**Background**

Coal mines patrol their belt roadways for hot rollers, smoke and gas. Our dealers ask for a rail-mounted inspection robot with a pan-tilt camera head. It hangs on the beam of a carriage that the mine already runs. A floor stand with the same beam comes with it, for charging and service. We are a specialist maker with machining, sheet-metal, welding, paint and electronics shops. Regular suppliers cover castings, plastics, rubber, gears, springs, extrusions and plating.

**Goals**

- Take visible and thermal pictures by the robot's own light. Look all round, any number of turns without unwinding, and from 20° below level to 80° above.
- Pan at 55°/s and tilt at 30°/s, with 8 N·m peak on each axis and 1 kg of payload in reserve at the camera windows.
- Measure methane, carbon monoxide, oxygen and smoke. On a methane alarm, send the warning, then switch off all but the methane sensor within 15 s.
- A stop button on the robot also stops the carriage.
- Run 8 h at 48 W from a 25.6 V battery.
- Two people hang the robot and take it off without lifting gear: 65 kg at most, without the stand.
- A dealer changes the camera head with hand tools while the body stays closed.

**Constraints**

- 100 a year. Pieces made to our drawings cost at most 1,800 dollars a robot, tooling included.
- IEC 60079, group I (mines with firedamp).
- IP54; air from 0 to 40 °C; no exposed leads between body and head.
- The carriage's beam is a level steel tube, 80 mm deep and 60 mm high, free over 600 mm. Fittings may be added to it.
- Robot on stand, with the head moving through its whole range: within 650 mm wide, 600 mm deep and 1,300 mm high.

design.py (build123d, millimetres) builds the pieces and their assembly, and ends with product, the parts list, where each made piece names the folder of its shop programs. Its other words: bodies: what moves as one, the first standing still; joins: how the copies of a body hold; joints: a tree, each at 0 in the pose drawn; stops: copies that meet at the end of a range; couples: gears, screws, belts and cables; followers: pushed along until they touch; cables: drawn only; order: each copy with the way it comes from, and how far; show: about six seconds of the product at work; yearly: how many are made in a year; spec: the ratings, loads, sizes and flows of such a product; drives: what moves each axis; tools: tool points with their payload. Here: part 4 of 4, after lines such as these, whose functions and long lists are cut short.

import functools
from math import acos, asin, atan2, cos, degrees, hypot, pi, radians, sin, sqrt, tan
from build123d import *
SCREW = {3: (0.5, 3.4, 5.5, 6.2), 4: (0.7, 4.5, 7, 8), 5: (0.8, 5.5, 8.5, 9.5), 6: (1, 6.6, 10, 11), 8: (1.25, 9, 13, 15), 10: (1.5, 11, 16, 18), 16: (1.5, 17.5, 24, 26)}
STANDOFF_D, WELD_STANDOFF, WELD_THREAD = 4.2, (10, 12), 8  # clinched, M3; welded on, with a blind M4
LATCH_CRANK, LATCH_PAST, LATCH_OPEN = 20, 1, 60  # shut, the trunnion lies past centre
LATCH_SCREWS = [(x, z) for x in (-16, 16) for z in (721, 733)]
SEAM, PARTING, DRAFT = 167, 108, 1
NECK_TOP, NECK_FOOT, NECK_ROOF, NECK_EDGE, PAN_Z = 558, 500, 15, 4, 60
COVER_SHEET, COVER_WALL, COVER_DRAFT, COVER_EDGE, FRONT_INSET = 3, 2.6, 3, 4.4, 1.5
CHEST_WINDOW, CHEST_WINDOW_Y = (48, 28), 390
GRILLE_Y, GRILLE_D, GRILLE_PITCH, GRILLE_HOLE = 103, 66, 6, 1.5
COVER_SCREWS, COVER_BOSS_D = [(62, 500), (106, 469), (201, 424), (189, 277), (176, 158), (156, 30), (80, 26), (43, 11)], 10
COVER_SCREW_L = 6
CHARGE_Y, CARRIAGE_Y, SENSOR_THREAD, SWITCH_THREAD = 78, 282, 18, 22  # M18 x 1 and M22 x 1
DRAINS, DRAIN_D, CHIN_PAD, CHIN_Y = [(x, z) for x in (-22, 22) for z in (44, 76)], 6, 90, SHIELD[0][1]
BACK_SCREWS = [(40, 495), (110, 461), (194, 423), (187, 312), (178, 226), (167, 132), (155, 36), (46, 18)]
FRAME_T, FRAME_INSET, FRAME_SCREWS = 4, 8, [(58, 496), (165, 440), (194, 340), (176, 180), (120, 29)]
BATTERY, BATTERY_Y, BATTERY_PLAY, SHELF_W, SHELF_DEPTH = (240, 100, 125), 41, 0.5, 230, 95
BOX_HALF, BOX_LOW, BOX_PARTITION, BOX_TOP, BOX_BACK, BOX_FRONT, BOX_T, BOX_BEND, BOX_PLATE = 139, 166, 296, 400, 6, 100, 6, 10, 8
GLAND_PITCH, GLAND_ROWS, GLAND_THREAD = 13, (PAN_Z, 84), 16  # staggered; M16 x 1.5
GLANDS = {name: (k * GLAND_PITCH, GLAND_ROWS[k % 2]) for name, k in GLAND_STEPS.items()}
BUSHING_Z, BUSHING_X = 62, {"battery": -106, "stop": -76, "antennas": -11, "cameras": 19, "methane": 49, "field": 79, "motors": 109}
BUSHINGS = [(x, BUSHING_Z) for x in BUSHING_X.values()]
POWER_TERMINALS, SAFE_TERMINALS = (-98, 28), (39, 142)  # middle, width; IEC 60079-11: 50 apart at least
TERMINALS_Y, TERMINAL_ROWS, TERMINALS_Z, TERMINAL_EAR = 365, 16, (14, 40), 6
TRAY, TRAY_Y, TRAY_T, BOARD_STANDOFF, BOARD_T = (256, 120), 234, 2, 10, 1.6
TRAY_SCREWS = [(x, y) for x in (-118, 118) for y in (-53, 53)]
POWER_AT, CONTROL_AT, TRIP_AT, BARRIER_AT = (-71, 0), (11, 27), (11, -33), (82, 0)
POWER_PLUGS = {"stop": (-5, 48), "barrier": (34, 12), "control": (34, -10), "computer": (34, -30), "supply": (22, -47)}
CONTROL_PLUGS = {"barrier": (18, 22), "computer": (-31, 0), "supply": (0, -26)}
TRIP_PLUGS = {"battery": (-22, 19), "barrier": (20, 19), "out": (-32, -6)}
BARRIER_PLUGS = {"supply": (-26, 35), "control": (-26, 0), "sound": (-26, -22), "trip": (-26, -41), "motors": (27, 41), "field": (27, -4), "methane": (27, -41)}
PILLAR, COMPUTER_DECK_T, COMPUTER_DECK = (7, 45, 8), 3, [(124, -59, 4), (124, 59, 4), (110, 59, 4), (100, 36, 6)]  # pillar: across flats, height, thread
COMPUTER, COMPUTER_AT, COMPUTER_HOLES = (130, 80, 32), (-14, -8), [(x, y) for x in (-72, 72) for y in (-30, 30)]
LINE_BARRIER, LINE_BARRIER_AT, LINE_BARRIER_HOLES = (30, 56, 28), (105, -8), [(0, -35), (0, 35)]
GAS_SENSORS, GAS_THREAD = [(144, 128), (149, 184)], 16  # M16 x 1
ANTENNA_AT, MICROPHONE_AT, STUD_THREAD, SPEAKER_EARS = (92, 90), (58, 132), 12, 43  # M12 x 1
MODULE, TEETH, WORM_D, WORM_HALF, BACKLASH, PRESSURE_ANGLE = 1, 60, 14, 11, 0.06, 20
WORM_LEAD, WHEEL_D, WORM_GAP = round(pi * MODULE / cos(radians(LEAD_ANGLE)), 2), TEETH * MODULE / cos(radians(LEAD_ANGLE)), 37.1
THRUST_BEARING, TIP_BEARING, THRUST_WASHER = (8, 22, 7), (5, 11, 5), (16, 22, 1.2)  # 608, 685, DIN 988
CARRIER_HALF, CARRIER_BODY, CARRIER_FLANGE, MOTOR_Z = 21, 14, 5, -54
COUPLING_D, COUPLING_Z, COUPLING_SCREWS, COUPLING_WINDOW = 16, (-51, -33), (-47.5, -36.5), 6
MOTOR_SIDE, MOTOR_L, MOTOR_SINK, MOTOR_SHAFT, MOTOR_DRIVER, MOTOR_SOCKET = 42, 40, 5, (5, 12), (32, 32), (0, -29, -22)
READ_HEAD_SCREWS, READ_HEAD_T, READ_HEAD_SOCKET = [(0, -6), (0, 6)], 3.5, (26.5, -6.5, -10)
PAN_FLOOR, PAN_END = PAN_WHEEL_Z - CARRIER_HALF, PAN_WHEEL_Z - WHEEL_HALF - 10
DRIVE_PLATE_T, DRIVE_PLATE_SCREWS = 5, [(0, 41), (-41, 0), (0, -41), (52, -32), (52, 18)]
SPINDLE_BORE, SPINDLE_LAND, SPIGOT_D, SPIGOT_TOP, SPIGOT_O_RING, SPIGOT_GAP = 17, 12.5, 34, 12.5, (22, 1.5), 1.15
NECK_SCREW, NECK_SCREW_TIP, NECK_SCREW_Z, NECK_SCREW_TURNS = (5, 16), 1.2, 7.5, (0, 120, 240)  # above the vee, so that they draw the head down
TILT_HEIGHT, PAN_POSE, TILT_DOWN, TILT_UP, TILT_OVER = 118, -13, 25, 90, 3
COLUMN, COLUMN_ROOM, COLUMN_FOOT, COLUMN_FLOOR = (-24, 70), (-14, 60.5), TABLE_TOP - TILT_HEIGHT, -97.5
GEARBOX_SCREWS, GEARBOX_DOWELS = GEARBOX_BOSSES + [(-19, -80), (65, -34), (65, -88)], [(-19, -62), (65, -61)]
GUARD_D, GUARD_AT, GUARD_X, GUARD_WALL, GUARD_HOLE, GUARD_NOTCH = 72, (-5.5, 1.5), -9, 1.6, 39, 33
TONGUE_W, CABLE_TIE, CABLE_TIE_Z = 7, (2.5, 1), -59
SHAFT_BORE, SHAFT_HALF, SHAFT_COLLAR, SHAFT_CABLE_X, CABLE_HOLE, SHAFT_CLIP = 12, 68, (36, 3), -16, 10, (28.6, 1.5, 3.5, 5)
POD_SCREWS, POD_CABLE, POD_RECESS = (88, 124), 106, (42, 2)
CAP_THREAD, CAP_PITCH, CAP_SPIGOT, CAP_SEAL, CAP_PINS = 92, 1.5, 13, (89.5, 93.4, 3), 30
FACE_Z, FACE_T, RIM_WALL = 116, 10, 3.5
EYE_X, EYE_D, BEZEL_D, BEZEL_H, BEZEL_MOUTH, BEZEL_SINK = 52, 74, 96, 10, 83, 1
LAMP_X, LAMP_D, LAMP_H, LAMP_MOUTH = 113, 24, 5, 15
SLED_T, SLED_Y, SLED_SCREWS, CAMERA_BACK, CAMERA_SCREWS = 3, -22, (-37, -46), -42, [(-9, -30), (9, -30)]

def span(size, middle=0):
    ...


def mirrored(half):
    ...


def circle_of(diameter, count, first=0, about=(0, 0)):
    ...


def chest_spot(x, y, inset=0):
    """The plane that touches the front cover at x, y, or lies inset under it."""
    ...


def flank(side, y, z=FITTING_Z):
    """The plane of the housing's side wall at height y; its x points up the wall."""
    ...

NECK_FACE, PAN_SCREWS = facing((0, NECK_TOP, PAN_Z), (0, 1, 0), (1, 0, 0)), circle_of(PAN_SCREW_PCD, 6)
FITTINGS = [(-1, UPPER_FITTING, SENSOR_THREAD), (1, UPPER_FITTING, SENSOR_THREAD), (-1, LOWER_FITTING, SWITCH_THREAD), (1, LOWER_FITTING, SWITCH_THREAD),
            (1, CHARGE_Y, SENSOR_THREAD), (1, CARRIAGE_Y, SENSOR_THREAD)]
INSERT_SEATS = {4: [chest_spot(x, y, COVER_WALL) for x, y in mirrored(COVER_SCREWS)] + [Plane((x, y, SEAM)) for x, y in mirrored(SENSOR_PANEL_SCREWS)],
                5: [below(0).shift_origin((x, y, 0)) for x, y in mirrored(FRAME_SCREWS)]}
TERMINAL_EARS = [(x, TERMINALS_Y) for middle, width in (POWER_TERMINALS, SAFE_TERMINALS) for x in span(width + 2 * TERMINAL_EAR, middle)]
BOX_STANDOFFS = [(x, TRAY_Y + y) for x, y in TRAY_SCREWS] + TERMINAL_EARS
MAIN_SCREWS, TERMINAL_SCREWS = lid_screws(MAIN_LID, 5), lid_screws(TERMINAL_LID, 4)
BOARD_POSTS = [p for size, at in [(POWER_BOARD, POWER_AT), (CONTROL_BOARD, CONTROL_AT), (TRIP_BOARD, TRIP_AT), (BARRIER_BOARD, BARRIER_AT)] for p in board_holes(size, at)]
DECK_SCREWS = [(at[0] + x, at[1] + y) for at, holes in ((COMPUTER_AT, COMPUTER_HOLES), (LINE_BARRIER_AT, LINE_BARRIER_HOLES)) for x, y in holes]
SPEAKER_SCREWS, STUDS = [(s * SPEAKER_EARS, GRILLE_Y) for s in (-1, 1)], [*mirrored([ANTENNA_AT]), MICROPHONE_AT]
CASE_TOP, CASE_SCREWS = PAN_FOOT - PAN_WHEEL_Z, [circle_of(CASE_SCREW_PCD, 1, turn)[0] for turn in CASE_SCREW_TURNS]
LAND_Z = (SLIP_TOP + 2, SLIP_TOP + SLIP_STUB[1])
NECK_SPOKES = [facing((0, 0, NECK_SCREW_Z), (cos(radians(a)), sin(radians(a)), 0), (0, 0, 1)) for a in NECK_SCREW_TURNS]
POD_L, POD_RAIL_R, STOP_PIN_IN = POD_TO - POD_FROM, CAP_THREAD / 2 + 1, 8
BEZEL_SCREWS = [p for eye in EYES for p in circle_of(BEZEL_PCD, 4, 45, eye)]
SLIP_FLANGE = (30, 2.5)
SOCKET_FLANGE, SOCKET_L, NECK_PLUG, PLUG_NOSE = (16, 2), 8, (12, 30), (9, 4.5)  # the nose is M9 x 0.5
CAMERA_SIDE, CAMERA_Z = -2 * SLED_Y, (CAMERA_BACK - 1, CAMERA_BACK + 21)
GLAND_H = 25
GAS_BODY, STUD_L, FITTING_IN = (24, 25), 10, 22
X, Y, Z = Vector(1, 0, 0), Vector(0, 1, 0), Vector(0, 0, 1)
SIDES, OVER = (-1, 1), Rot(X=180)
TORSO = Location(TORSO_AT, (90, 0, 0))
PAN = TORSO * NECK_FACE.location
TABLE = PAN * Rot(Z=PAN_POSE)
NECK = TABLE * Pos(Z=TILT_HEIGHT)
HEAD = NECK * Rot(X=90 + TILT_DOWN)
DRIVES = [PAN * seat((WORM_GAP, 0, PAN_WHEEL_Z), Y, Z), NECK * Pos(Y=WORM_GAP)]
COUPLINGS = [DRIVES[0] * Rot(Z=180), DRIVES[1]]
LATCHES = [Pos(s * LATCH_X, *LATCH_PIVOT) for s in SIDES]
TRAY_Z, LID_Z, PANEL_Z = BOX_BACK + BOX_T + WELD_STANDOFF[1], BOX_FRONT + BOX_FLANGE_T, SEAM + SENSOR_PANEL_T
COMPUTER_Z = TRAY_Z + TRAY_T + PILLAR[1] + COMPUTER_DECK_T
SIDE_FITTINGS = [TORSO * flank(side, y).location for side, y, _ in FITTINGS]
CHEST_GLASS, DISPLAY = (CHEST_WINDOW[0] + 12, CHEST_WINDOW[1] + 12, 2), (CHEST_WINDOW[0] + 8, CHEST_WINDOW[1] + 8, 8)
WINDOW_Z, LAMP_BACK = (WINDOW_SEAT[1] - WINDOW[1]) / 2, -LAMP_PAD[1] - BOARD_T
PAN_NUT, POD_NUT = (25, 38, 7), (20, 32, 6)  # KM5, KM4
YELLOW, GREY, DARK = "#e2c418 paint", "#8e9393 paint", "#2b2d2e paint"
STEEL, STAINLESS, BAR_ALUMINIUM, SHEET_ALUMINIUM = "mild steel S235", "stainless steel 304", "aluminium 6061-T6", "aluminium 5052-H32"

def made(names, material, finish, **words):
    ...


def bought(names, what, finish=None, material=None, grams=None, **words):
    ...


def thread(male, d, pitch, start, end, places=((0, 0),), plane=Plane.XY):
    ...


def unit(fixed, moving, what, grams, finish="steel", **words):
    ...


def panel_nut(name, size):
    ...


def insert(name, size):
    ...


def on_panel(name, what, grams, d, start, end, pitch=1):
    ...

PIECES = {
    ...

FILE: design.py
    **made("Tilt housing", STAINLESS, YELLOW),
    **made("Tilt cover", STEEL, YELLOW),
    **made("Pod", STAINLESS, YELLOW, threads=thread(False, CAP_THREAD, CAP_PITCH, POD_L - CAP_SEAL[2], POD_L - CAP_SPIGOT - 1)),
    **made("End cap", STEEL, GREY, threads=thread(True, CAP_THREAD, CAP_PITCH, -CAP_SEAL[2], -CAP_SPIGOT)),
    **made("Pan spindle, Tilt shaft, Inner spacer, Outer spacer, Pan collar, Seal sleeve, Window ring, Camera sled", STAINLESS, "stainless steel"),

    **bought("Cover screw, Back screw", "pan head shoulder screw M4x6, shoulder 6x4", "blackened steel", "steel", threads=thread(True, 4, 0.7, 0, -COVER_SCREW_L)), **bought("Latch screw", "ISO7380 M5x8"),
    **bought("Board screw, Lamp screw, Read head screw, Slip ring screw, Sled screw, Camera screw", "ISO4762 M3x8"), **bought("Window screw", "ISO4762 M3x16"),
    **bought("Guard screw", "ISO4762 M3x25"), **bought("Motor screw", "ISO4762 M3x40"),
    **bought("Block screw, Deck screw", "ISO4762 M4x8"), **bought("Panel screw", "ISO4762 M4x10"), **bought("Drive plate screw, Gearbox screw, Speaker screw, Computer screw", "ISO4762 M4x12"), **bought("Pan case screw", "ISO4762 M4x20"),
    **bought("Tilt carrier screw", "ISO4762 M4x14"), **bought("Face screw", "ISO4762 M4x16"), **bought("Strap screw", "ISO4762 M4x6"), **bought("Frame screw, Lid screw, Head screw", "ISO4762 M5x12"),
    **bought("Box screw", "ISO4762 M6x10"), **bought("Main lid screw", "ISO4762 M6x16"), **bought("Lock screw", "ISO4762 M8x16"),
    **bought("Table screw", "ISO10642 M5x16"), **bought("Pan screw", "ISO10642 M5x25"), **bought("Coupling screw", "ISO4026 M3x4"),
    **bought("Spindle screw", "set screw with cone point, ISO 4027 M5x16", "blackened steel", "steel", threads=thread(True, NECK_SCREW[0], 0.8, 2, NECK_SCREW[1])),
    **bought("Hanger bolt", "ISO4017 M10x20"), **bought("Hanger washer", "ISO7089 M10"), **bought("Gearbox dowel", "ISO2338 4x12"), **bought("Head dowel", "ISO2338 4x16"), **bought("Carrier dowel", "ISO2338 4x26"), **bought("Stop pin", "ISO2338 5x14"),
    **bought("Speaker nut, Computer nut", "ISO10511 M4"), **bought("Board standoff", "STANDOFF M3x10"), **bought("Gland", "GLAND M16"),
    **bought("Cap O-ring", "ORING 89x2.5"), **bought("Window O-ring", "ORING 76x2"), **bought("Sleeve O-ring", "ORING 35x1.5"), **bought("Pilot O-ring", "ORING 36x2"), **bought("Spigot O-ring", "ORING 22x1.5"),
    **bought("Screw O-ring", "ORING 3.5x1"), **bought("Cover washer, Back washer", "sealing washer 6x9.5x1.6", "black rubber", "rubber EPDM", 0.1),
    **bought("Box standoff, Back standoff", "weld standoff 10x12 with a blind M4", "steel", "steel", threads=thread(False, 4, 0.7, WELD_STANDOFF[1], WELD_STANDOFF[1] - WELD_THREAD)),
    **insert("Front insert", 4), **insert("Frame insert", 5),
    **bought("Pillar", "hexagon standoff M4x45, male and female", "zinc steel", "steel", threads=thread(True, 4, 0.7, 0, -PILLAR[2]) + thread(False, 4, 0.7, PILLAR[1], PILLAR[1] - PILLAR[2])),
    **bought("Lid limiter", "spacer washer 5.3x8x2", "brass", "brass"), **bought("Face limiter", "spacer washer 4.3x6x2", "brass", "brass"),
    **bought("Carrier screw seal", "bonded seal washer M4", "zinc steel", "steel"), **bought("Head screw seal", "bonded seal washer M5", "zinc steel", "steel"),  # the rubber lip isn't drawn
    **panel_nut("Stud nut, Socket nut", STUD_THREAD), **panel_nut("Sensor nut", GAS_THREAD), **panel_nut("Fitting nut", SENSOR_THREAD), **panel_nut("Switch nut", SWITCH_THREAD),
    **bought("Thrust bearing inner, Thrust bearing outer", "BEARING 608"), **bought("Tip bearing inner, Tip bearing outer", "BEARING 685"),
    **unit("Pan bearing outer", "Pan bearing inner", "ball bearing 6810-2RS 50x65x7", (30, 22)),
    **unit("Tilt bearing outer", "Tilt bearing inner", "ball bearing 6905-2RS 25x42x9", (26, 16)),
    **bought("Pan seal", "shaft seal DIN 3760 A 55x68x8 NBR", "black rubber", "rubber NBR", 16), **bought("Tilt seal", "shaft seal DIN 3760 A 30x42x5 NBR", "black rubber", "rubber NBR", 6),
    **bought("Worm circlip", "circlip DIN 471 8x0.8", "blackened steel", "spring steel", flexible=True), **bought("Shaft circlip", "circlip DIN 471 30x1.5", "blackened steel", "spring steel", flexible=True),
    **bought("Thrust circlip", "circlip DIN 472 22x1", "blackened steel", "spring steel", flexible=True), **bought("Thrust washer", "support washer DIN 988 16x22x1.2", "steel", "spring steel"),
    **bought("Pan circlip", "circlip without lugs, SB 65x1.5", "blackened steel", "spring steel", flexible=True),
    **bought("Worm wheel", "throated worm wheel, module 1, 60 teeth, right hand, CuSn12, finish-bored 30 H7 with keyway", "bronze", "phosphor bronze"),
    **bought("Wheel key", "parallel key DIN 6885 A 8x7x20", "steel", "steel"), **bought("Pod key", "parallel key DIN 6885 A 8x7x12", "steel", "steel"),
    **bought("Pan nut", "shaft nut DIN 981 KM5 M25x1.5", "steel", "steel", threads=thread(False, PAN_NUT[0], 1.5, 0, PAN_NUT[2])),
    **bought("Pod nut", "shaft nut DIN 981 KM4 M20x1", "steel", "steel", threads=thread(False, POD_NUT[0], 1, 0, POD_NUT[2])),
    **bought("Coupling", "beam coupling 16x18, bores 5 and 8, 0.5 N m", "aluminium", "aluminium", 7,
             threads=[t for d, z in zip((MOTOR_SHAFT[0], THRUST_BEARING[0]), COUPLING_SCREWS) for t in thread(False, 3, 0.5, COUPLING_D / 2, d / 2, [(0, z)], Plane.YZ)]),
    **unit("Motor", "Motor rotor", "stepper motor NEMA 17, 40 long, IP65, for through bolts, potted with its RS-485 driver, Ex ib mb I, 1.8 deg, 12 V 1.3 A 0.42 N m", (240, 65), "blackened steel"),
    **unit("Slip ring", "Slip ring rotor", "capsule slip ring with a drive lug, 24 ways of 2 A, with two 100 Mbit Ethernet lines, for Ex ib I circuits", (22, 8), "black plastic"),
    **bought("Neck socket", "keyed screw-lock socket, 24 ways, M12x1, 48 V 2 A, for Ex ib I circuits", "steel", "brass", 7,
             threads=thread(True, STUD_THREAD, 1, 0, SOCKET_L) + thread(False, PLUG_NOSE[0], 0.5, -SOCKET_FLANGE[1], PLUG_NOSE[1] + 1 - SOCKET_FLANGE[1])),
    **bought("Neck plug", "keyed screw-lock plug, 24 ways, 12 across, 48 V 2 A, for Ex ib I circuits", "steel", "brass", 12, threads=thread(True, PLUG_NOSE[0], 0.5, 0, PLUG_NOSE[1])),
    **bought("Magnet ring", "encoder magnet ring 42x54x4, absolute track", "blackened steel", "steel", 22),
    **bought("Read head", "absolute magnetic encoder read head, 17 bit, RS-485, Ex ib I, 12 V 0.6 W", "green plastic", "FR4", 5),
    **bought("Latch base, Latch lever, Latch bow", "latch clamp with U-bolt, 3 kN", "zinc steel", "steel"), **bought("Latch grip", "latch clamp with U-bolt, 3 kN", "#a3141c plastic", "PVC"),
    **bought("Battery", "battery LiFePO4 25.6 V 20 Ah, potted, IP67, Ex mb I, with protection board, fuse and thermistor, and a charge input of its own behind a fuse and two diodes", "#24384f plastic", "ABS", 5200),
    **bought("Computer", "edge computer with Ethernet switch, Wi-Fi and audio, 12 V 12 W", "blackened steel", "aluminium", 450),
    **bought("Gap pad", "soft thermal pad 80x50x4.5, 3 W/m K", "grey rubber", "silicone", 50),
    **bought("Ethernet barrier", "Ethernet isolating barrier, two lines of 100 Mbit, [Ex ib] I", "#2f6fc0 plastic", "PA6", 70),
    **bought("Terminal block", "pluggable terminal block, 4 ways, 10 A", "light grey plastic", "PA6", 35),
    **bought("Safe terminal block", "pluggable terminal block for Ex i circuits, 30 ways, 3 A, with partitions and two coaxial couplers", "#2f6fc0 plastic", "PA6", 160),

    **bought("Bushing", "flameproof line bushing M16x1.5", "brass", "brass", 18, threads=thread(True, GLAND_THREAD, 1.5, 0, -10)),
    **bought("Visible camera", "network camera block 4 MP, Ex ib I, 12 V 3 W", "black plastic", "aluminium", 180, threads=thread(False, 3, 0.5, CAMERA_SIDE / 2, CAMERA_SIDE / 2 - 6, CAMERA_SCREWS, Plane.XZ)),
    **bought("Thermal camera", "thermal camera core 384x288, Ex ib I, 12 V 2 W", "black plastic", "aluminium", 160, threads=thread(False, 3, 0.5, CAMERA_SIDE / 2, CAMERA_SIDE / 2 - 6, CAMERA_SCREWS, Plane.XZ)),
    **bought("Glass window", "toughened glass window 80x4", "#17141a plastic", "glass", 50),
    **bought("Germanium window", "germanium window 80x4, coated", "#38181c plastic", "glass", 107),
    **bought("Lamp lens", "toughened glass disc 16x2", "clear", "glass"), **bought("Chest glass", "toughened tinted glass 60x40x2", "#1c1f24 plastic", "glass"),
    **bought("Display", "status display 2 inch, RS-485, IP65, Ex ib I, 12 V 0.5 W", "black plastic", "ABS", 25),
    **bought("Speaker", "speaker 66 mm with potted amplifier, IP65, Ex ib I, 12 V 3 W", "black plastic", "steel", 130),
    **on_panel("Methane sensor", "infrared methane sensor with latching trip contact, M16x1, isolated RS-485, IP65, Ex ia I, 12 V 0.5 W", 45, GAS_THREAD, 0, 9), **on_panel("Oxygen sensor", "oxygen sensor, M16x1, RS-485, IP65, Ex ib I, 12 V 0.1 W", 35, GAS_THREAD, 0, 9),
    **on_panel("Smoke sensor", "smoke sensor, M16x1, RS-485, IP65, Ex ib I, 12 V 0.2 W", 35, GAS_THREAD, 0, 9), **on_panel("Carbon monoxide sensor", "carbon monoxide sensor, M16x1, RS-485, IP65, Ex ib I, 12 V 0.1 W", 35, GAS_THREAD, 0, 9),
    **on_panel("Antenna", "puck antenna 2.4 and 5 GHz, M12x1", 25, STUD_THREAD, 0, -STUD_L), **on_panel("Microphone", "panel microphone, M12x1, IP65, Ex ib I, 12 V", 12, STUD_THREAD, 0, -STUD_L),
    **on_panel("Obstacle sensor", "ultrasonic sensor, M18x1, IP67, Ex ib I, 12 V 0.4 W", 40, SENSOR_THREAD, 0, -FITTING_IN), **on_panel("Charge socket", "charging socket with cap, M18x1, 30 V 10 A", 30, SENSOR_THREAD, 0, -FITTING_IN),
    **on_panel("Carriage socket", "signal socket with cap, 5 ways, M18x1, 30 V 1 A", 30, SENSOR_THREAD, 0, -FITTING_IN),
    **on_panel("Isolator", "rotary main switch, two poles in a flameproof capsule, M22x1, 48 V 10 A", 45, SWITCH_THREAD, 0, -FITTING_IN),
    **on_panel("Stop button", "latching stop button, its contact in a flameproof capsule, M22x1, 48 V 3 A", 40, SWITCH_THREAD, 0, -FITTING_IN),
    **bought("Grommet", "sleeve grommet 8x10x15", "black rubber", "rubber NBR", 1), **bought("Shaft grommet", "sleeve grommet 8x10x9", "black rubber", "rubber NBR", 1),
    **bought("Case grommet", "sleeve grommet 4x6x8", "black rubber", "rubber NBR", 0.3), **bought("Boss grommet", "open grommet 24x30 for a 2.5 panel", "black rubber", "rubber NBR", 3),
    **bought("Drain valve", "push-in duckbill drain valve for a 6 hole", "black rubber", "rubber NBR", 0.4), **bought("Cable tie", "cable tie 2.5x100", "black plastic", "PA6", 0.2),
}


# ---------------------------------------------------------------- bodies and joins

def copies(names, count=1, first=1):
    return [f"{name}-{k}" for name in names.split(", ") for k in range(first, first + count)]


def pairs(how, *couples, each=(1,)):
    """Joins copies by name; a name without a number takes each number in turn."""
    return [[name if name[-1].isdigit() else f"{name}-{k}" for name in couple.split(" + ")] + [how] for couple in couples for k in each]


def worm_parts(k):
    return copies("Worm, Thrust bearing inner, Tip bearing inner, Worm circlip, Coupling, Motor rotor", 1, k) + copies("Coupling screw", 2, 2 * k - 1)


BOTH = (1, 2)
CAST_IN = {"Torso housing-1": copies("Neck ring") + copies("Frame insert", len(INSERT_SEATS[5])), "Torso rim-1": copies("Front insert", len(INSERT_SEATS[4]))}
BODIES = {
    "frame": ["Stand base-1", "Torso housing-1"],
    "pan": (copies("Pan spindle, Turntable, Inner spacer, Pan collar, Worm wheel, Magnet ring, Wheel key, Pan nut, Slip ring rotor, Head dowel, Spigot O-ring, Pilot O-ring, Neck socket, Socket nut, Neck plug")
            + copies("Tilt housing, Tilt cover, Worm carrier, Lead guard, Cable tie") + copies("Guard screw, Pan bearing inner, Gearbox dowel, Carrier dowel, Tilt carrier screw, Carrier screw seal, Tilt bearing outer, Tilt seal", 2)
            + copies("Spindle screw", len(NECK_SPOKES)) + copies("Table screw", 4) + copies("Gearbox screw", len(GEARBOX_SCREWS))
            + copies("Thrust bearing outer, Tip bearing outer, Thrust washer, Thrust circlip, Motor, Read head", 1, 2) + copies("Motor screw", 4, 5) + copies("Read head screw", 2, 3)),
    "head": (copies("Tilt shaft, Shaft circlip, Shaft grommet, Stop pin, Camera housing, Face gasket, Face plate, Glass window, Germanium window, Camera sled, Visible camera, Thermal camera")
             + copies("Worm wheel, Magnet ring, Wheel key", 1, 2) + copies("Head screw, Head screw seal, Face screw, Face limiter, Window O-ring, Lamp screw, Camera screw", 4) + copies("Window screw, Screw O-ring", len(BEZEL_SCREWS))
             + copies("Tilt bearing inner, Seal sleeve, Sleeve O-ring, Pod key, Pod, Pod nut, End cap, Cap O-ring, Window bezel, Window ring, Lamp bezel, Lamp lens, Lamp pad, Lamp board, Sled screw, Grommet", 2)),
    "pan worm": worm_parts(1), "tilt worm": worm_parts(2),
    "left lever": copies("Latch lever, Latch grip"), "left bow": ["Latch bow-1"], "right lever": copies("Latch lever, Latch grip", 1, 2), "right bow": ["Latch bow-2"],
}
# The hanger's cheeks hook over the stand's beam between its guides; the two latch clamps draw them against its face, and the lock screws keep them from lifting.
# With latches and lock screws undone the robot lifts off; here it is one body with the stand
# Screws and shaft nuts go in with medium thread lock, which also seals the threads that pass a wall; the screws of the ABS covers have a nylon patch instead.
# Tilt cover, pan housing, pan case, drive plate, slip ring and pan motor lie on flange sealant; the worms run in grease.
JOINS = [
    *pairs("weld", "Stand rail + Stand base-1", "Stand leg + Stand base-1", "Stand leg + Stand rail", "Stand post + Stand rail", "Stand tie + Stand leg", "Stand tie + Stand post", "Stand cross tube-1 + Stand rail", "Stand brace-1 + Stand post",
           "Stand deck-1 + Stand tie", "Stand beam-1 + Stand post", "Beam cap + Stand beam-1", "Latch catch + Stand beam-1", "Hanger guide + Stand beam-1", "Lock lug + Stand beam-1", each=BOTH),
    *pairs("weld", "Hanger plate-1 + Hanger cheek", "Hanger tie-1 + Hanger cheek", "Cheek grip + Hanger cheek", "Grip cap + Cheek grip", "Hanger saddle + Hanger cheek", "Saddle gusset + Hanger saddle", "Saddle gusset + Hanger cheek",
           "Box foot + Box body-1", "Battery shelf + Inner frame-1", each=BOTH),
    *pairs("weld", "Grip cap-3 + Cheek grip-1", "Grip cap-4 + Cheek grip-2"),
    *pairs("weld", "Hanger boss + Inner frame-1", each=range(1, 5)),
    *pairs("weld", "Box floor + Box body", "Box partition + Box body", "Gland plate + Box body", "Box flange + Box body", "Box flange + Box floor", "Box flange + Box partition", "Box flange + Gland plate"),
    *pairs("weld", "Back standoff + Inner frame-1", each=range(1, 2 * len(BACK_SCREWS) + 1)), *pairs("weld", "Box standoff + Box body-1", each=range(1, len(BOX_STANDOFFS) + 1)),
    # The boards' standoffs are self-clinching: the sheet flows into a groove under a flush head, and neither groove nor head is drawn
    *pairs("press", "Board standoff + Board tray-1", each=range(1, len(BOARD_POSTS) + 1)),
    *pairs("press", "Thrust bearing inner + Worm", "Tip bearing inner + Worm", "Pan bearing outer + Pan housing-1", "Pan bearing inner + Pan spindle-1", "Tilt bearing inner + Tilt shaft-1",
           "Gearbox dowel + Tilt housing-1", "Carrier dowel + Tilt housing-1", "Grommet + Camera housing-1", "Latch grip + Latch lever", each=BOTH),
    *pairs("press", "Case grommet + Pan case", "Head dowel + Pan spindle"),
    *pairs("press", "Pan seal + Pan housing", "Tilt bearing outer + Tilt housing", "Tilt bearing outer-2 + Tilt cover", "Tilt seal + Tilt housing", "Tilt seal-2 + Tilt cover", "Stop pin + Pod", "Shaft grommet + Tilt shaft"),
    *pairs("glue", "Vent filter + Front cover-1", "Magnet ring + Worm wheel", "Lamp lens + Lamp bezel", "Lamp bezel + Face plate-1", "Battery pad + Battery strap-1", each=BOTH),
    *pairs("glue", "Battery pad + Inner frame-1", each=(3, 4)), *pairs("glue", "Shelf pad + Battery shelf-2", each=BOTH),
    *pairs("glue", "Front gasket + Torso rim", "Back gasket + Torso housing", "Grille filter + Front cover", "Gap pad + Computer"),  # self-adhesive
    *pairs("press", "Boss grommet + Back cover-1", "Drain valve + Torso housing-1", each=range(1, 5)),
    *([shell, name, "overmould"] for shell, names in CAST_IN.items() for name in names),
    *pairs("glue", "Torso rim + Torso housing"),  # two-part polyurethane in the lap, before painting; it also seals the seam
    *pairs("tie", "Cable tie + Lead guard"),
    *pairs("glue", "Chest glass + Front cover", "Display + Chest glass"),  # with silicone, which gives and can be cut
]


def hinge(name, on, moves, frame, axis=Z, **words):
    return {"name": name, "type": "hinge", "on": on, "moves": moves, "at": list(frame.position), "axis": list(way(frame, axis)), **words}


def way(frame, direction):
    return (frame * Pos(direction)).position - frame.position


JOINTS = [
    hinge("pan", "frame", "pan", PAN),  # endless, through the slip ring
    hinge("tilt", "pan", "head", NECK, -X, range=[0, TILT_DOWN + TILT_UP]),  # the stop pin meets the ends of its slot 3 degrees further on
    hinge("pan worm", "frame", "pan worm", DRIVES[0]),
    hinge("tilt worm", "pan", "tilt worm", DRIVES[1]),
    # Open, a lever falls back; shut, the bow's pull holds it past centre against its base. The nuts on the bow set that pull
    *(hinge(f"{side} latch", "frame", f"{side} lever", latch, -X, range=[0, LATCH_OPEN], holds_by="hand") for side, latch in zip(("left", "right"), LATCHES)),
    *(hinge(f"{side} bow", f"{side} lever", f"{side} bow", latch * Pos(0, -LATCH_CRANK, -LATCH_PAST), X, range=[0, LATCH_OPEN]) for side, latch in zip(("left", "right"), LATCHES)),
]


# ---------------------------------------------------------------- order of assembly

BACK, FRONT = Y, -Y


def put(names, direction=Z, travel=30):
    """Several copies that go in together."""
    return {"put": names.split(", ") if isinstance(names, str) else names, "from": list(direction), "travel": travel}


def in_turn(names, direction=Z, travel=30):
    return [put([name], direction, travel) for name in names.split(", ")]


def led(names, *moves):
    return {"put": names.split(", "), "path": [list(move) for move in moves]}


def group(name, *steps):
    return {"group": name, "steps": list(steps)}


def worm_set(k):
    across, along = way(DRIVES[k - 1], X), way(DRIVES[k - 1], Z)
    return [
        group(f"worm {k}", put(f"Worm-{k}"), put(f"Tip bearing inner-{k}, Tip bearing outer-{k}", along), put(f"Thrust bearing inner-{k}, Thrust bearing outer-{k}", -along), put(f"Worm circlip-{k}", -along)),
        group(f"motor {k}", put(f"Motor-{k}, Motor rotor-{k}")),
        group(f"wheel {k}", put(f"Worm wheel-{k}"), put(f"Magnet ring-{k}", across)),
    ]


def behind_worm(k):
    along = way(DRIVES[k - 1], Z)
    return [*in_turn(f"Thrust washer-{k}, Thrust circlip-{k}, Coupling-{k}, @motor {k}", -along, 90), put(copies("Motor screw", 4, 4 * k - 3), -along, 90),
            put(copies("Coupling screw", 2, 2 * k - 1), way(COUPLINGS[k - 1], X))]


def read_head(k):
    across = way(DRIVES[k - 1], X)
    return [put(f"Read head-{k}", across, 40), put(copies("Read head screw", 2, 2 * k - 1), across, 40)]


RIGHT, REAR, SIGHT, CHIN, KEYED = way(NECK, X), way(NECK, Y), way(HEAD, Z), way(HEAD, -Y), way(TABLE, X)
OUT_AT_FRONT = FRONT * 260
ORDER = [
    put("Stand base-1"), put(copies("Stand rail", 2)), put("Stand cross tube-1"), put(copies("Stand leg, Stand post", 2)), put(copies("Stand tie", 2)), put("Stand brace-1", BACK, 50), put("Stand deck-1", FRONT, 50),
    put("Stand beam-1"), put("Beam cap-1", -X), put("Beam cap-2", X), put(copies("Latch catch, Hanger guide", 2), FRONT), put(copies("Lock lug", 2), BACK),

    *worm_set(1), *worm_set(2),
    group("tilt drive", put("Worm carrier-1"), put("@worm 2", -Z, 90), *behind_worm(2)),
    group("tilt shaft", put("Tilt shaft-1"), put("Wheel key-2", SIGHT), put("Shaft grommet-1", -SIGHT), *in_turn("@wheel 2, Shaft circlip-1", RIGHT, 90)),
    group("face", put("Face plate-1"), put(copies("Lamp bezel", 2), SIGHT), put(copies("Lamp lens", 2), -SIGHT), put(copies("Window O-ring", 2), -SIGHT), put("Glass window-1, Germanium window-1", -SIGHT),
          put(copies("Window O-ring", 2, 3), -SIGHT), put(copies("Window ring, Lamp pad", 2), -SIGHT), put(copies("Lamp board", 2), -SIGHT), put(copies("Screw O-ring", len(BEZEL_SCREWS)), SIGHT), put(copies("Window bezel", 2), SIGHT),
          put(copies("Window screw", len(BEZEL_SCREWS)) + copies("Lamp screw", 4), -SIGHT),
          put("Camera sled-1", -SIGHT), put(copies("Sled screw", 2), -SIGHT, 60), put("Visible camera-1, Thermal camera-1", -SIGHT, 60), put(copies("Camera screw", 4), CHIN)),
    group("face gasket", put("Face gasket-1"), put(copies("Face limiter", 4), SIGHT)),
    group("left pod", put("Pod-1"), put("Stop pin-1", RIGHT)),
    *(group(f"cap {k}", put(f"End cap-{k}"), put(f"Cap O-ring-{k}", out)) for k, out in ((1, RIGHT), (2, -RIGHT))),
    group("turntable", put("Turntable-1"), put("Neck socket-1", -Z), put("Socket nut-1")),
    # The socket's leads are threaded through shaft and pods as these go in, and only then get the housings of their plugs.
    group("head", put("Tilt housing-1"), *in_turn("Pilot O-ring-1, @turntable", -Z), put(copies("Table screw", 4), -Z), put(copies("Carrier dowel", 2), -RIGHT),
          put("Lead guard-1", RIGHT, 70), put(copies("Guard screw", 2), RIGHT, 80), {"put": ["Cable tie-1"], "in_place": "tied"}, put("@tilt drive", RIGHT, 70),
          put(copies("Carrier screw seal", 2), -RIGHT), put(copies("Tilt carrier screw", 2), -RIGHT), led("@tilt shaft", -REAR * 3, RIGHT * 120), *read_head(2),
          put(copies("Gearbox dowel", 2), RIGHT), put("Tilt cover-1", RIGHT, 50), put(copies("Gearbox screw", len(GEARBOX_SCREWS)), RIGHT),
          *(step for k, out in ((1, -RIGHT), (2, RIGHT)) for step in (put(f"Tilt bearing inner-{k}, Tilt bearing outer-{k}", out, 50), *in_turn(f"Tilt seal-{k}, Seal sleeve-{k}, Sleeve O-ring-{k}", out, 50), put(f"Pod key-{k}", SIGHT))),
          put("@left pod", -RIGHT), put("Pod-2", RIGHT), put("Pod nut-1", -RIGHT, 100), put("Pod nut-2", RIGHT, 100), put("@cap 1", -RIGHT), put("@cap 2", RIGHT),
          put("Camera housing-1", SIGHT, 80), put(copies("Head screw seal", 4) + copies("Grommet", 2), SIGHT, 90), put(copies("Head screw", 4), SIGHT, 90),
          *in_turn("@face gasket, @face", SIGHT, 100), put(copies("Face screw", 4), SIGHT, 50),
          put("Neck plug-1", -Z)),  # drawn up out of the spindle on the slip ring's leads, as the head is lowered
    # The pan bearings are pressed on by their inner rings and into the housing by their outer ones; the unit is run on the bench before it goes into the neck.
    group("spindle", put("Pan spindle-1"), put("Head dowel-1"), put("Pan bearing inner-2, Pan bearing outer-2", -Z, 100), *in_turn("Inner spacer-1, Outer spacer-1", -Z, 100), put("Pan bearing inner-1, Pan bearing outer-1", -Z, 100)),
    group("pan case", put("Pan case-1"), put("Case grommet-1", FRONT), *read_head(1)),
    group("pan unit", put("Pan housing-1"), put("@spindle", Z, 120), *in_turn("Pan circlip-1, Pan seal-1, Spigot O-ring-1"), put("Pan collar-1", -Z, 70), put("Wheel key-1", KEYED),
          put("@pan case", -Z, 70), put(copies("Pan case screw", len(CASE_SCREWS)), -Z, 70), *in_turn("@wheel 1, Pan nut-1", -Z, 70),
          {**put("@worm 1", FRONT, 90), "lead": WORM_LEAD, "at": list(DRIVES[0].position)}, *behind_worm(1),
          put("Drive plate-1", -Z), put(copies("Drive plate screw", len(DRIVE_PLATE_SCREWS)), -Z), put("Slip ring-1, Slip ring rotor-1", -Z, 50), put(copies("Slip ring screw", 3), -Z)),
    group("boards", put("Board tray-1"), put(copies("Board standoff", len(BOARD_POSTS)), BACK), put(copies("Trip board, Power board, Control board, Barrier board"), FRONT), put(copies("Board screw", len(BOARD_POSTS)), FRONT)),
    group("computer", put("Computer deck-1"), put("Computer-1, Ethernet barrier-1", FRONT), put(copies("Computer screw", len(DECK_SCREWS)), BACK), put(copies("Computer nut", len(DECK_SCREWS)), FRONT, 40), put("Gap pad-1", FRONT)),
    group("box", put("Box body-1"), put(copies("Box standoff", len(BOX_STANDOFFS)), FRONT, 100), put("Box floor-1, Box partition-1, Gland plate-1", FRONT, 100), put("Box flange-1", FRONT), put(copies("Box foot", 2), BACK),
          *(led(name, Z * 50, FRONT * 80) for name in copies("Bushing", len(BUSHINGS))), put(copies("Gland", len(GLANDS))), put("Terminal block-1, Safe terminal block-1", FRONT, 110), put(copies("Block screw", len(TERMINAL_EARS)), FRONT, 110),
          put("@boards", FRONT, 110), put(copies("Pillar", len(TRAY_SCREWS)), FRONT, 110), put("@computer", FRONT, 60), put(copies("Deck screw", len(TRAY_SCREWS)), FRONT, 60)),
    group("frame", put("Inner frame-1"), put(copies("Hanger boss", 4), BACK), put(copies("Battery shelf", 2), FRONT), put(copies("Back standoff", 2 * len(BACK_SCREWS)), BACK), put(copies("Battery pad", 2, 3) + copies("Shelf pad", 2), FRONT, 140),
          put("@box", FRONT), put(copies("Box screw", 4), BACK)),
    group("strap", put("Battery strap-1"), put(copies("Battery pad", 2), BACK, 140)),
    group("terminal gasket", put("Terminal gasket-1"), put(copies("Lid limiter", len(TERMINAL_SCREWS)), FRONT)),
    group("sensors", put("Sensor panel-1"), put(copies("Methane sensor, Oxygen sensor, Smoke sensor, Carbon monoxide sensor"), BACK), put(copies("Antenna", 2) + copies("Microphone, Speaker"), FRONT),
          put(copies("Speaker screw", 2) + copies("Sensor nut", 4), FRONT, 50), put(copies("Speaker nut", 2) + copies("Stud nut", len(STUDS)), BACK)),
    group("front cover", put("Front cover-1"), put(copies("Vent filter", 2) + copies("Grille filter, Chest glass"), BACK, 60), put("Display-1", BACK, 60)),
    group("back cover", put("Back cover-1"), put(copies("Boss grommet", 4), BACK)),
    group("hanger", put("Hanger plate-1"), put("Hanger cheek-1", -X), put("Hanger cheek-2", X), put("Hanger tie-1"), put(copies("Hanger saddle", 2)), put("Saddle gusset-1", -X, 60), put("Saddle gusset-2", X, 60),
          put(copies("Cheek grip", 2)), put(copies("Grip cap", 2), FRONT), put(copies("Grip cap", 2, 3), BACK),
          *(put(copies("Latch base, Latch lever, Latch grip, Latch bow", 1, k), FRONT, 80) for k in BOTH), put(copies("Latch screw", 2 * len(LATCH_SCREWS)), FRONT, 60)),
    *(group(name, put(cast_in), {"put": [shell], "in_place": "poured"}) for name, (shell, cast_in) in zip(("housing", "rim"), CAST_IN.items())),
    group("robot", put("@housing"), put("@rim", FRONT, 60), put(copies("Drain valve", len(DRAINS)), -Z), led("@pan unit", -Z * 100, OUT_AT_FRONT), put(copies("Pan screw", len(PAN_SCREWS))), put("@head", Z, 60),
          *(put(name, way(TABLE * spoke.location, Z), 40) for name, spoke in zip(copies("Spindle screw", len(NECK_SPOKES)), NECK_SPOKES)),
          *(put(name, way(place, Z)) for name, place in zip(copies("Obstacle sensor", 2) + copies("Isolator, Stop button, Charge socket, Carriage socket"), SIDE_FITTINGS)),
          *(put(name, way(place, -Z)) for name, place in zip(copies("Fitting nut, Switch nut", 2) + copies("Fitting nut", 2, 3), SIDE_FITTINGS)),
          put("@frame", BACK, 140), put(copies("Frame screw", 2 * len(FRAME_SCREWS)), BACK), *in_turn("Battery-1, @strap", FRONT, 220), put(copies("Strap screw", 4), FRONT, 220),
          put("Main lid-1", FRONT, 140), put(copies("Main lid screw", len(MAIN_SCREWS)), FRONT, 120), *in_turn("@terminal gasket, Terminal lid-1", FRONT, 120), put(copies("Lid screw", len(TERMINAL_SCREWS)), FRONT, 120),
          put("@sensors", FRONT, 70), put(copies("Panel screw", 4), FRONT, 50), *in_turn("Front gasket-1, @front cover", FRONT, 60),
          put(copies("Cover washer", 2 * len(COVER_SCREWS)), FRONT),
          *(put(name, way(TORSO * chest_spot(x, y).location, Z)) for name, (x, y) in zip(copies("Cover screw", 2 * len(COVER_SCREWS)), mirrored(COVER_SCREWS))),
          *in_turn("Back gasket-1, @back cover", BACK), *(put(copies(name, 2 * len(BACK_SCREWS)), BACK) for name in ("Back washer", "Back screw")), put("@hanger", BACK, 150), put(copies("Hanger washer", 4), BACK), put(copies("Hanger bolt", 4), BACK)),
    put("@robot", Z, 200), put("Lock screw-1", -X), put("Lock screw-2", X),
]


# ---------------------------------------------------------------- cables

def cable(d, *runs, finish="black rubber"):
    """Laid straight from corner to corner, and bent round each at over three diameters. A run is (body, place, corners)."""
    corners = [(body, (frame * Pos(p)).position) for body, frame, points in runs for p in points]
    ways = [(b - a).normalized() for (_, a), (_, b) in zip(corners, corners[1:])]
    stations = [(*corners[0], ways[0])]
    for (body, p), before, after in zip(corners[1:], ways, ways[1:]):
        lead = 3.2 * d * tan(radians(before.get_angle(after)) / 2)
        stations += [(body, p - before * lead, before), (body, p + after * lead, after)]
    return {"d": d, "finish": finish, "through": [[body, list(p), list(u)] for body, p, u in [*stations, (*corners[-1], ways[-1])]]}


def in_torso(d, *corners, **words):
    return cable(d, ("frame", TORSO, corners), **words)


def to_gland(d, name, *corners):
    """Over the box at the height of its last corner, down through a gland, and back to the upper row of terminals."""
    (x, z), row = GLANDS[name], TERMINALS_Y + TERMINAL_ROWS / 2
    return in_torso(d, *corners, (x, corners[-1][1], z), (x, row, z), (x, row, TERMINALS_Z[1]))


def from_fitting(k, along_wall=0, lead=21):
    wall = flank(*FITTINGS[k][:2])
    return [tuple(wall.from_local_coords((along_wall, 0, -FITTING_IN - z))) for z in (0, lead)]


def plug(board_at, place, rise=0):
    return board_at[0] + place[0], TRAY_Y + board_at[1] + place[1], TRAY_Z + BOARD_STANDOFF + BOARD_T + rise


def from_bushing(d, name, *corners):
    """From the lower row of terminals, in a loop that lets the plug come 50 out of the box, and through a bushing."""
    x, row, front = BUSHING_X[name], TERMINALS_Y - TERMINAL_ROWS / 2, BUSHING_Z + LOOP
    middle, width = min(POWER_TERMINALS, SAFE_TERMINALS, key=lambda terminals: abs(terminals[0] - x))
    end = min(max(x, middle - width / 2 + 6), middle + width / 2 - 6)
    return in_torso(d, (end, row, TERMINALS_Z[1]), (end, row, front), (x, row - LOOP, front), (x, row - LOOP, BUSHING_Z), *corners,
                    finish="blue rubber" if middle == SAFE_TERMINALS[0] else "grey rubber")


def to_board(d, name, board_at):
    plugs = {POWER_AT: POWER_PLUGS, TRIP_AT: TRIP_PLUGS, BARRIER_AT: BARRIER_PLUGS}[board_at]
    x, end = BUSHING_X[name], plug(board_at, plugs[name])
    return from_bushing(d, name, *[(x, BOX_PARTITION - 16, BUSHING_Z)] * (x != end[0]), (*end[:2], BUSHING_Z), end)


def jumper(first, a, second, b, d=3):
    return in_torso(d, plug(first, a), plug(first, a, JUMPER_RISE), plug(second, b, JUMPER_RISE), plug(second, b), finish="grey rubber")


def over_deck(rise, *places):
    return [(x, TRAY_Y + y, COMPUTER_Z + rise) for x, y in places]


def to_computer(x, board_at, place):
    """Up past the deck's edge, into the computer's upper side."""
    over = plug(board_at, place, JUMPER_RISE)
    return in_torso(3, plug(board_at, place), over, (x, TRAY_Y + RISER_Y, over[2]), *over_deck(9, (x, RISER_Y), (x, COMPUTER_AT[1] + COMPUTER[1] / 2)), finish="grey rubber")


def to_deck(name, *places):
    x = BUSHING_X[name]
    return from_bushing(4, name, (x, TRAY_Y + RISER_Y, BUSHING_Z), *over_deck(20, (x, RISER_Y), *places))


def to_head(d, side, *corners, aside=0):
    """From the neck socket to the tie, over the tilt shaft along the guard's wall, and out through the shaft and a pod. Looking up winds it closer."""
    x, coil = SHAFT_CABLE_X + 1.7 * side, [circle_of(GUARD_D - 9 - 2 * aside, 1, turn, GUARD_AT)[0] for turn in range(225, 50, -28)]
    return cable(d, ("pan", NECK, [(2 * side, aside, SOCKET_OUT), (2 * side, aside, COLUMN_FLOOR + 6), (x, aside, CABLE_TIE_Z - 11), (x, aside, aside - 32), *((x, y, z) for y, z in coil)]),
                 ("head", HEAD, [(x, aside, aside - 26.5), (SHAFT_CABLE_X + side, aside, 0), (side * POD_CABLE, aside, 0), *((side * a, b, c) for a, b, c in corners)]))


def on_pan_drive(point):
    return tuple((TORSO.inverse() * DRIVES[0] * Pos(point)).position)


def bonding_lead():  # its ring lugs are not drawn
    """It earths pan unit and head past the resin housing: from a screw of the drive plate, through the frame's window, to a frame screw."""
    (x, y), high, behind_frame = FRAME_SCREWS[0], NECK_TOP + PAN_FLOOR - DRIVE_PLATE_T - 2, -FRAME_T - 3
    return in_torso(3, (0, high, PAN_Z - DRIVE_PLATE_SCREWS[0][1] - SCREW[4][2] / 2), (0, high, behind_frame), (x, high, behind_frame), (x, y - SCREW[5][2] / 2, behind_frame), finish="green rubber")


SOCKET_OUT = SPIGOT_TOP + SOCKET_L - TILT_HEIGHT
MOTOR_PLUG = (0, MOTOR_SOCKET[1], MOTOR_Z + MOTOR_SOCKET[2])
GAS_Z, STUD_Z, CAMERA_PLUG_Z = SEAM - GAS_BODY[1], PANEL_Z - STUD_L, FACE_Z - FACE_T + sum(CAMERA_Z) / 2
TRUNK_Y, RISER_Y, LOOP, JUMPER_RISE = BOX_TOP + GLAND_H + 15, 47, 32, 20
(LOW_GAS_X, LOW_GAS_Y), (HIGH_GAS_X, HIGH_GAS_Y) = GAS_SENSORS
COMPUTER_ENDS, LINE_BARRIER_ENDS = span(COMPUTER[0], COMPUTER_AT[0]), span(LINE_BARRIER[1], LINE_BARRIER_AT[1])

# Protection against firedamp: battery voltage is found only in the potted pack, the two switches' capsules, the grey terminal block and the flameproof box.
# All else leaves the box through a barrier and the blue terminal block, so slip ring, neck plug, head and sensors carry only intrinsically safe circuits.
# The 25.6 V battery feeds the trip board through the isolator, the battery bushing and a 7 A fuse.
# The charge socket goes to the pack's own charge input, ahead of the isolator: the pack charges with the robot off, and the socket's pins are dead.
# Always on: 12 V 0.05 A through a zener barrier for the methane sensor, methane bushing. Its contact reaches the controller at once, which stops the drives and sounds
# and sends the alarm; 7 to 11 s later two relays drop, and with them all of the power board's rails:
#   motor rail 12 V 3 A, through two more relays that the stop button (stop bushing) and the watchdog drop; they close without load, and the controller reads both back
#   12 V 3 A for the computer and the field line; 5 V 0.5 A for the control board
# The barrier board makes three safe lines of them, each held twice over to 14 V and 1.8 A:
#   pan motor and tilt motor (through slip ring and neck plug), 1.3 A each, motors bushing; a motor's phases stay within its potting, with its driver
#   field line, 1.2 A for cameras, lamps, encoders, the other gas sensors, obstacle sensors, display, speaker and microphone, field bushing
# Motors, encoders, all four gas sensors, display and carriage: the control board's RS-485 line. Obstacle sensors and lamps: its inputs and lamp output.
# Speaker and microphone: the computer. Carriage: a 6 mA travel enable that falls with the motor rail. Each of these has a zener barrier, and goes by the field bushing.
# Cameras: the computer, through the Ethernet barrier and the cameras bushing. Antennas: the computer, through blocking capacitors potted in the antennas bushing.
# The leads are wired to the terminal blocks' plugs outside the box. Of the plugs, only the neck's and the boards' sockets are drawn
CABLES = [
    in_torso(6, (-BATTERY[0] / 2, 128, 40), (-143, 128, 40), *from_fitting(2, -5)[::-1], finish="red rubber"),
    in_torso(5, (BATTERY[0] / 2, 115, 40), (139, 115, 40), *from_fitting(4, lead=18)[::-1], finish="red rubber"),
    to_gland(6, "battery", *from_fitting(2, 5), (-153, TRUNK_Y + 5, GLAND_ROWS[0])),
    to_gland(4, "stop", *from_fitting(3), (142, 158, 60), (-145, 158, 60), (-145, 290, 56), (-145, TRUNK_Y, GLAND_ROWS[1])),
    to_gland(4, "carriage", *from_fitting(5, lead=15), (160, TRUNK_Y, 24)),
    to_gland(4, "left obstacle", *from_fitting(0, lead=15), (-165, TRUNK_Y, 24), (-50, TRUNK_Y, 24)),
    to_gland(4, "right obstacle", *from_fitting(1, lead=15), (160, TRUNK_Y, GLAND_ROWS[0])),
    to_gland(4, "methane", (-HIGH_GAS_X, HIGH_GAS_Y, GAS_Z), (-HIGH_GAS_X, HIGH_GAS_Y, GAS_Z - 14), (-112, TRUNK_Y, GAS_Z - 14)),
    to_gland(4, "sensors", (HIGH_GAS_X, HIGH_GAS_Y + 5, GAS_Z), (HIGH_GAS_X, HIGH_GAS_Y + 5, GAS_Z - 14), (112, TRUNK_Y, GAS_Z - 14)),
    in_torso(3, (HIGH_GAS_X, HIGH_GAS_Y - 5, GAS_Z), (HIGH_GAS_X, HIGH_GAS_Y - 5, GAS_Z - 12), (LOW_GAS_X, LOW_GAS_Y + 5, GAS_Z - 12), (LOW_GAS_X, LOW_GAS_Y + 5, GAS_Z)),
    in_torso(3, *mirrored([(LOW_GAS_X, LOW_GAS_Y - 5, GAS_Z), (LOW_GAS_X, LOW_GAS_Y - 5, GAS_Z - 20), (126, 108, GAS_Z - 8)])),
    in_torso(3, tuple(chest_spot(0, CHEST_WINDOW_Y, COVER_WALL + CHEST_GLASS[2] + DISPLAY[2]).origin), (0, CHEST_WINDOW_Y - 3, 174), (-25, 290, 174), (-50, 290, 168), (-50, 400, 152), (-105, 400, 152),
             (-105, 170, GAS_Z - 4), (-LOW_GAS_X, LOW_GAS_Y + 5, GAS_Z - 16), (-LOW_GAS_X, LOW_GAS_Y + 5, GAS_Z)),  # with a loop, so that the cover comes away before it is unplugged
    *(to_gland(4, name, (s * ANTENNA_AT[0], ANTENNA_AT[1], STUD_Z), (s * ANTENNA_AT[0], ANTENNA_AT[1], 145), (GLANDS[name][0], TRUNK_Y - 2, 135)) for s, name in zip(SIDES, ("left antenna", "right antenna"))),
    in_torso(3, (*MICROPHONE_AT, STUD_Z), (*MICROPHONE_AT, 142), (4, GRILLE_Y, 142), (4, GRILLE_Y, PANEL_Z)),
    to_gland(4, "sound", (-3, GRILLE_Y, PANEL_Z), (-3, GRILLE_Y, 145), (GLANDS["sound"][0], TRUNK_Y - 2, 135)),
    to_gland(4, "pan motor", on_pan_drive(MOTOR_PLUG), on_pan_drive(Vector(MOTOR_PLUG) - Y * 15), (-7, TRUNK_Y, 144), (GLANDS["pan motor"][0], TRUNK_Y, 144)),
    to_gland(4, "encoder", on_pan_drive(READ_HEAD_SOCKET), on_pan_drive(Vector(READ_HEAD_SOCKET) - Z * 58), (80, 499, 128), (80, TRUNK_Y, 144), (GLANDS["encoder"][0], TRUNK_Y, 144)),
    in_torso(6, (0, NECK_TOP + PAN_FLOOR - DRIVE_PLATE_T - SLIP_FLANGE[1], PAN_Z), *((0, TERMINALS_Y + TERMINAL_ROWS / 2, z) for z in (PAN_Z, TERMINALS_Z[1]))),
    bonding_lead(),

    to_board(5, "battery", TRIP_AT), to_board(4, "stop", POWER_AT), to_board(4, "motors", BARRIER_AT), to_board(4, "field", BARRIER_AT), to_board(3, "methane", BARRIER_AT),
    to_deck("antennas", (-100, RISER_Y), (-100, COMPUTER_AT[1]), (COMPUTER_ENDS[0], COMPUTER_AT[1])),

    to_deck("cameras", (LINE_BARRIER_AT[0], RISER_Y), (LINE_BARRIER_AT[0], LINE_BARRIER_ENDS[1])),
    in_torso(4, *over_deck(20, (LINE_BARRIER_AT[0], LINE_BARRIER_ENDS[0]), (LINE_BARRIER_AT[0], -52), (76, -52), (76, COMPUTER_AT[1]), (COMPUTER_ENDS[1], COMPUTER_AT[1])), finish="grey rubber"),
    jumper(TRIP_AT, TRIP_PLUGS["out"], POWER_AT, POWER_PLUGS["supply"], d=4), jumper(POWER_AT, POWER_PLUGS["control"], CONTROL_AT, CONTROL_PLUGS["supply"]),
    jumper(POWER_AT, POWER_PLUGS["barrier"], BARRIER_AT, BARRIER_PLUGS["supply"], d=4), jumper(CONTROL_AT, CONTROL_PLUGS["barrier"], BARRIER_AT, BARRIER_PLUGS["control"]),
    jumper(TRIP_AT, TRIP_PLUGS["barrier"], BARRIER_AT, BARRIER_PLUGS["trip"]),
    to_computer(-60, POWER_AT, POWER_PLUGS["computer"]), to_computer(-35, CONTROL_AT, CONTROL_PLUGS["computer"]), to_computer(5, BARRIER_AT, BARRIER_PLUGS["sound"]),

    cable(5, ("pan", TABLE, [(0, 0, LAND_Z[1]), (0, 0, SPIGOT_TOP - SOCKET_FLANGE[1] - NECK_PLUG[1])])),  # single cores, coiled in the spindle with 60 mm to spare
    cable(3, ("pan", NECK, [(0, -2, SOCKET_OUT), (0, -2, MOTOR_PLUG[2]), (0, WORM_GAP + MOTOR_PLUG[1], MOTOR_PLUG[2])])),
    cable(2.5, ("pan", NECK, [(1, -3, SOCKET_OUT), (1, -3, COLUMN_FLOOR + 6), (READ_HEAD_SOCKET[0], 4, -62), (READ_HEAD_SOCKET[0], WORM_GAP + READ_HEAD_SOCKET[1], -30), tuple(Vector(READ_HEAD_SOCKET) + Y * WORM_GAP)])),
    *(to_head(3.2, s, (POD_CABLE, -1.5, CAMERA_PLUG_Z), (EYE_X + CAMERA_SIDE / 2, -1.5, CAMERA_PLUG_Z), aside=-1.5) for s in SIDES),
    *(to_head(2, s, (POD_CABLE, 2, 76), (LAMP_X, 0, 92), (LAMP_X, 0, FACE_Z - FACE_T + LAMP_BACK), aside=2) for s in SIDES),
]

product = {
    "name": "Rail-mounted inspection robot",
    "yearly": 100,
    "pieces": PIECES,
    "bodies": BODIES,
    "joins": JOINS,
    "joints": JOINTS,
    "stops": [{"joint": f"{side} latch", "at": 0, "between": copies("Latch lever, Latch base", 1, k)} for k, side in zip(BOTH, ("left", "right"))],
    "followers": [{"joint": f"{side} bow", "between": copies("Latch bow, Latch catch", 1, k), "toward": -1} for k, side in zip(BOTH, ("left", "right"))],
    "couples": [{"follows": "pan worm", "drive": "pan", "ratio": -TEETH, "between": ["Worm-1", "Worm wheel-1"]},
                {"follows": "tilt worm", "drive": "tilt", "ratio": TEETH, "between": ["Worm-2", "Worm wheel-2"]}],
    # 60 to 1 at 40% makes 5 N m of 0.21 up to 30 degrees a second (7 W of the 14 that a motor is fed), and 8 of 0.33 at low speed.
    # The pan lifts nothing, and runs faster. The worms lock themselves, so there are no brakes.
    "drives": [{"joint": "pan", "by": ["Motor-1", "Motor rotor-1"], "rated": 5, "peak": 8, "speed": 55, "brake": False},
               {"joint": "tilt", "by": ["Motor-2", "Motor rotor-2"], "rated": 5, "peak": 8, "speed": 30, "brake": False}],
    "tools": [{"on": "Face plate-1", "at": list((HEAD * Pos(Z=FACE_Z + BEZEL_H)).position), "payload_kg": 1}],  # it carries only its cameras; the kilogram is a reserve
    "cables": CABLES,
    "order": ORDER,
    "show": [{"move": {"tilt": 25, "pan": 45}, "seconds": 1}, {"light": True, "seconds": 0.3}, {"move": {"tilt": 70, "pan": -35}, "seconds": 1.6},
             {"move": {"tilt": 25, "pan": -75}, "seconds": 1.6}, {"move": {"tilt": 0, "pan": 0}, "seconds": 1.5}],
    "spec": {"grams": 70000,  # an estimate: 50 kg of robot and hanger, 20 kg of stand
             "size": [564, 510, 1055], "volts": 25.6, "watts": 48, "ip": 54, "run_hours": 8,
             "loads": [{"joint": joint, "newton_metres": 8} for joint in ("pan", "tilt")]},
}
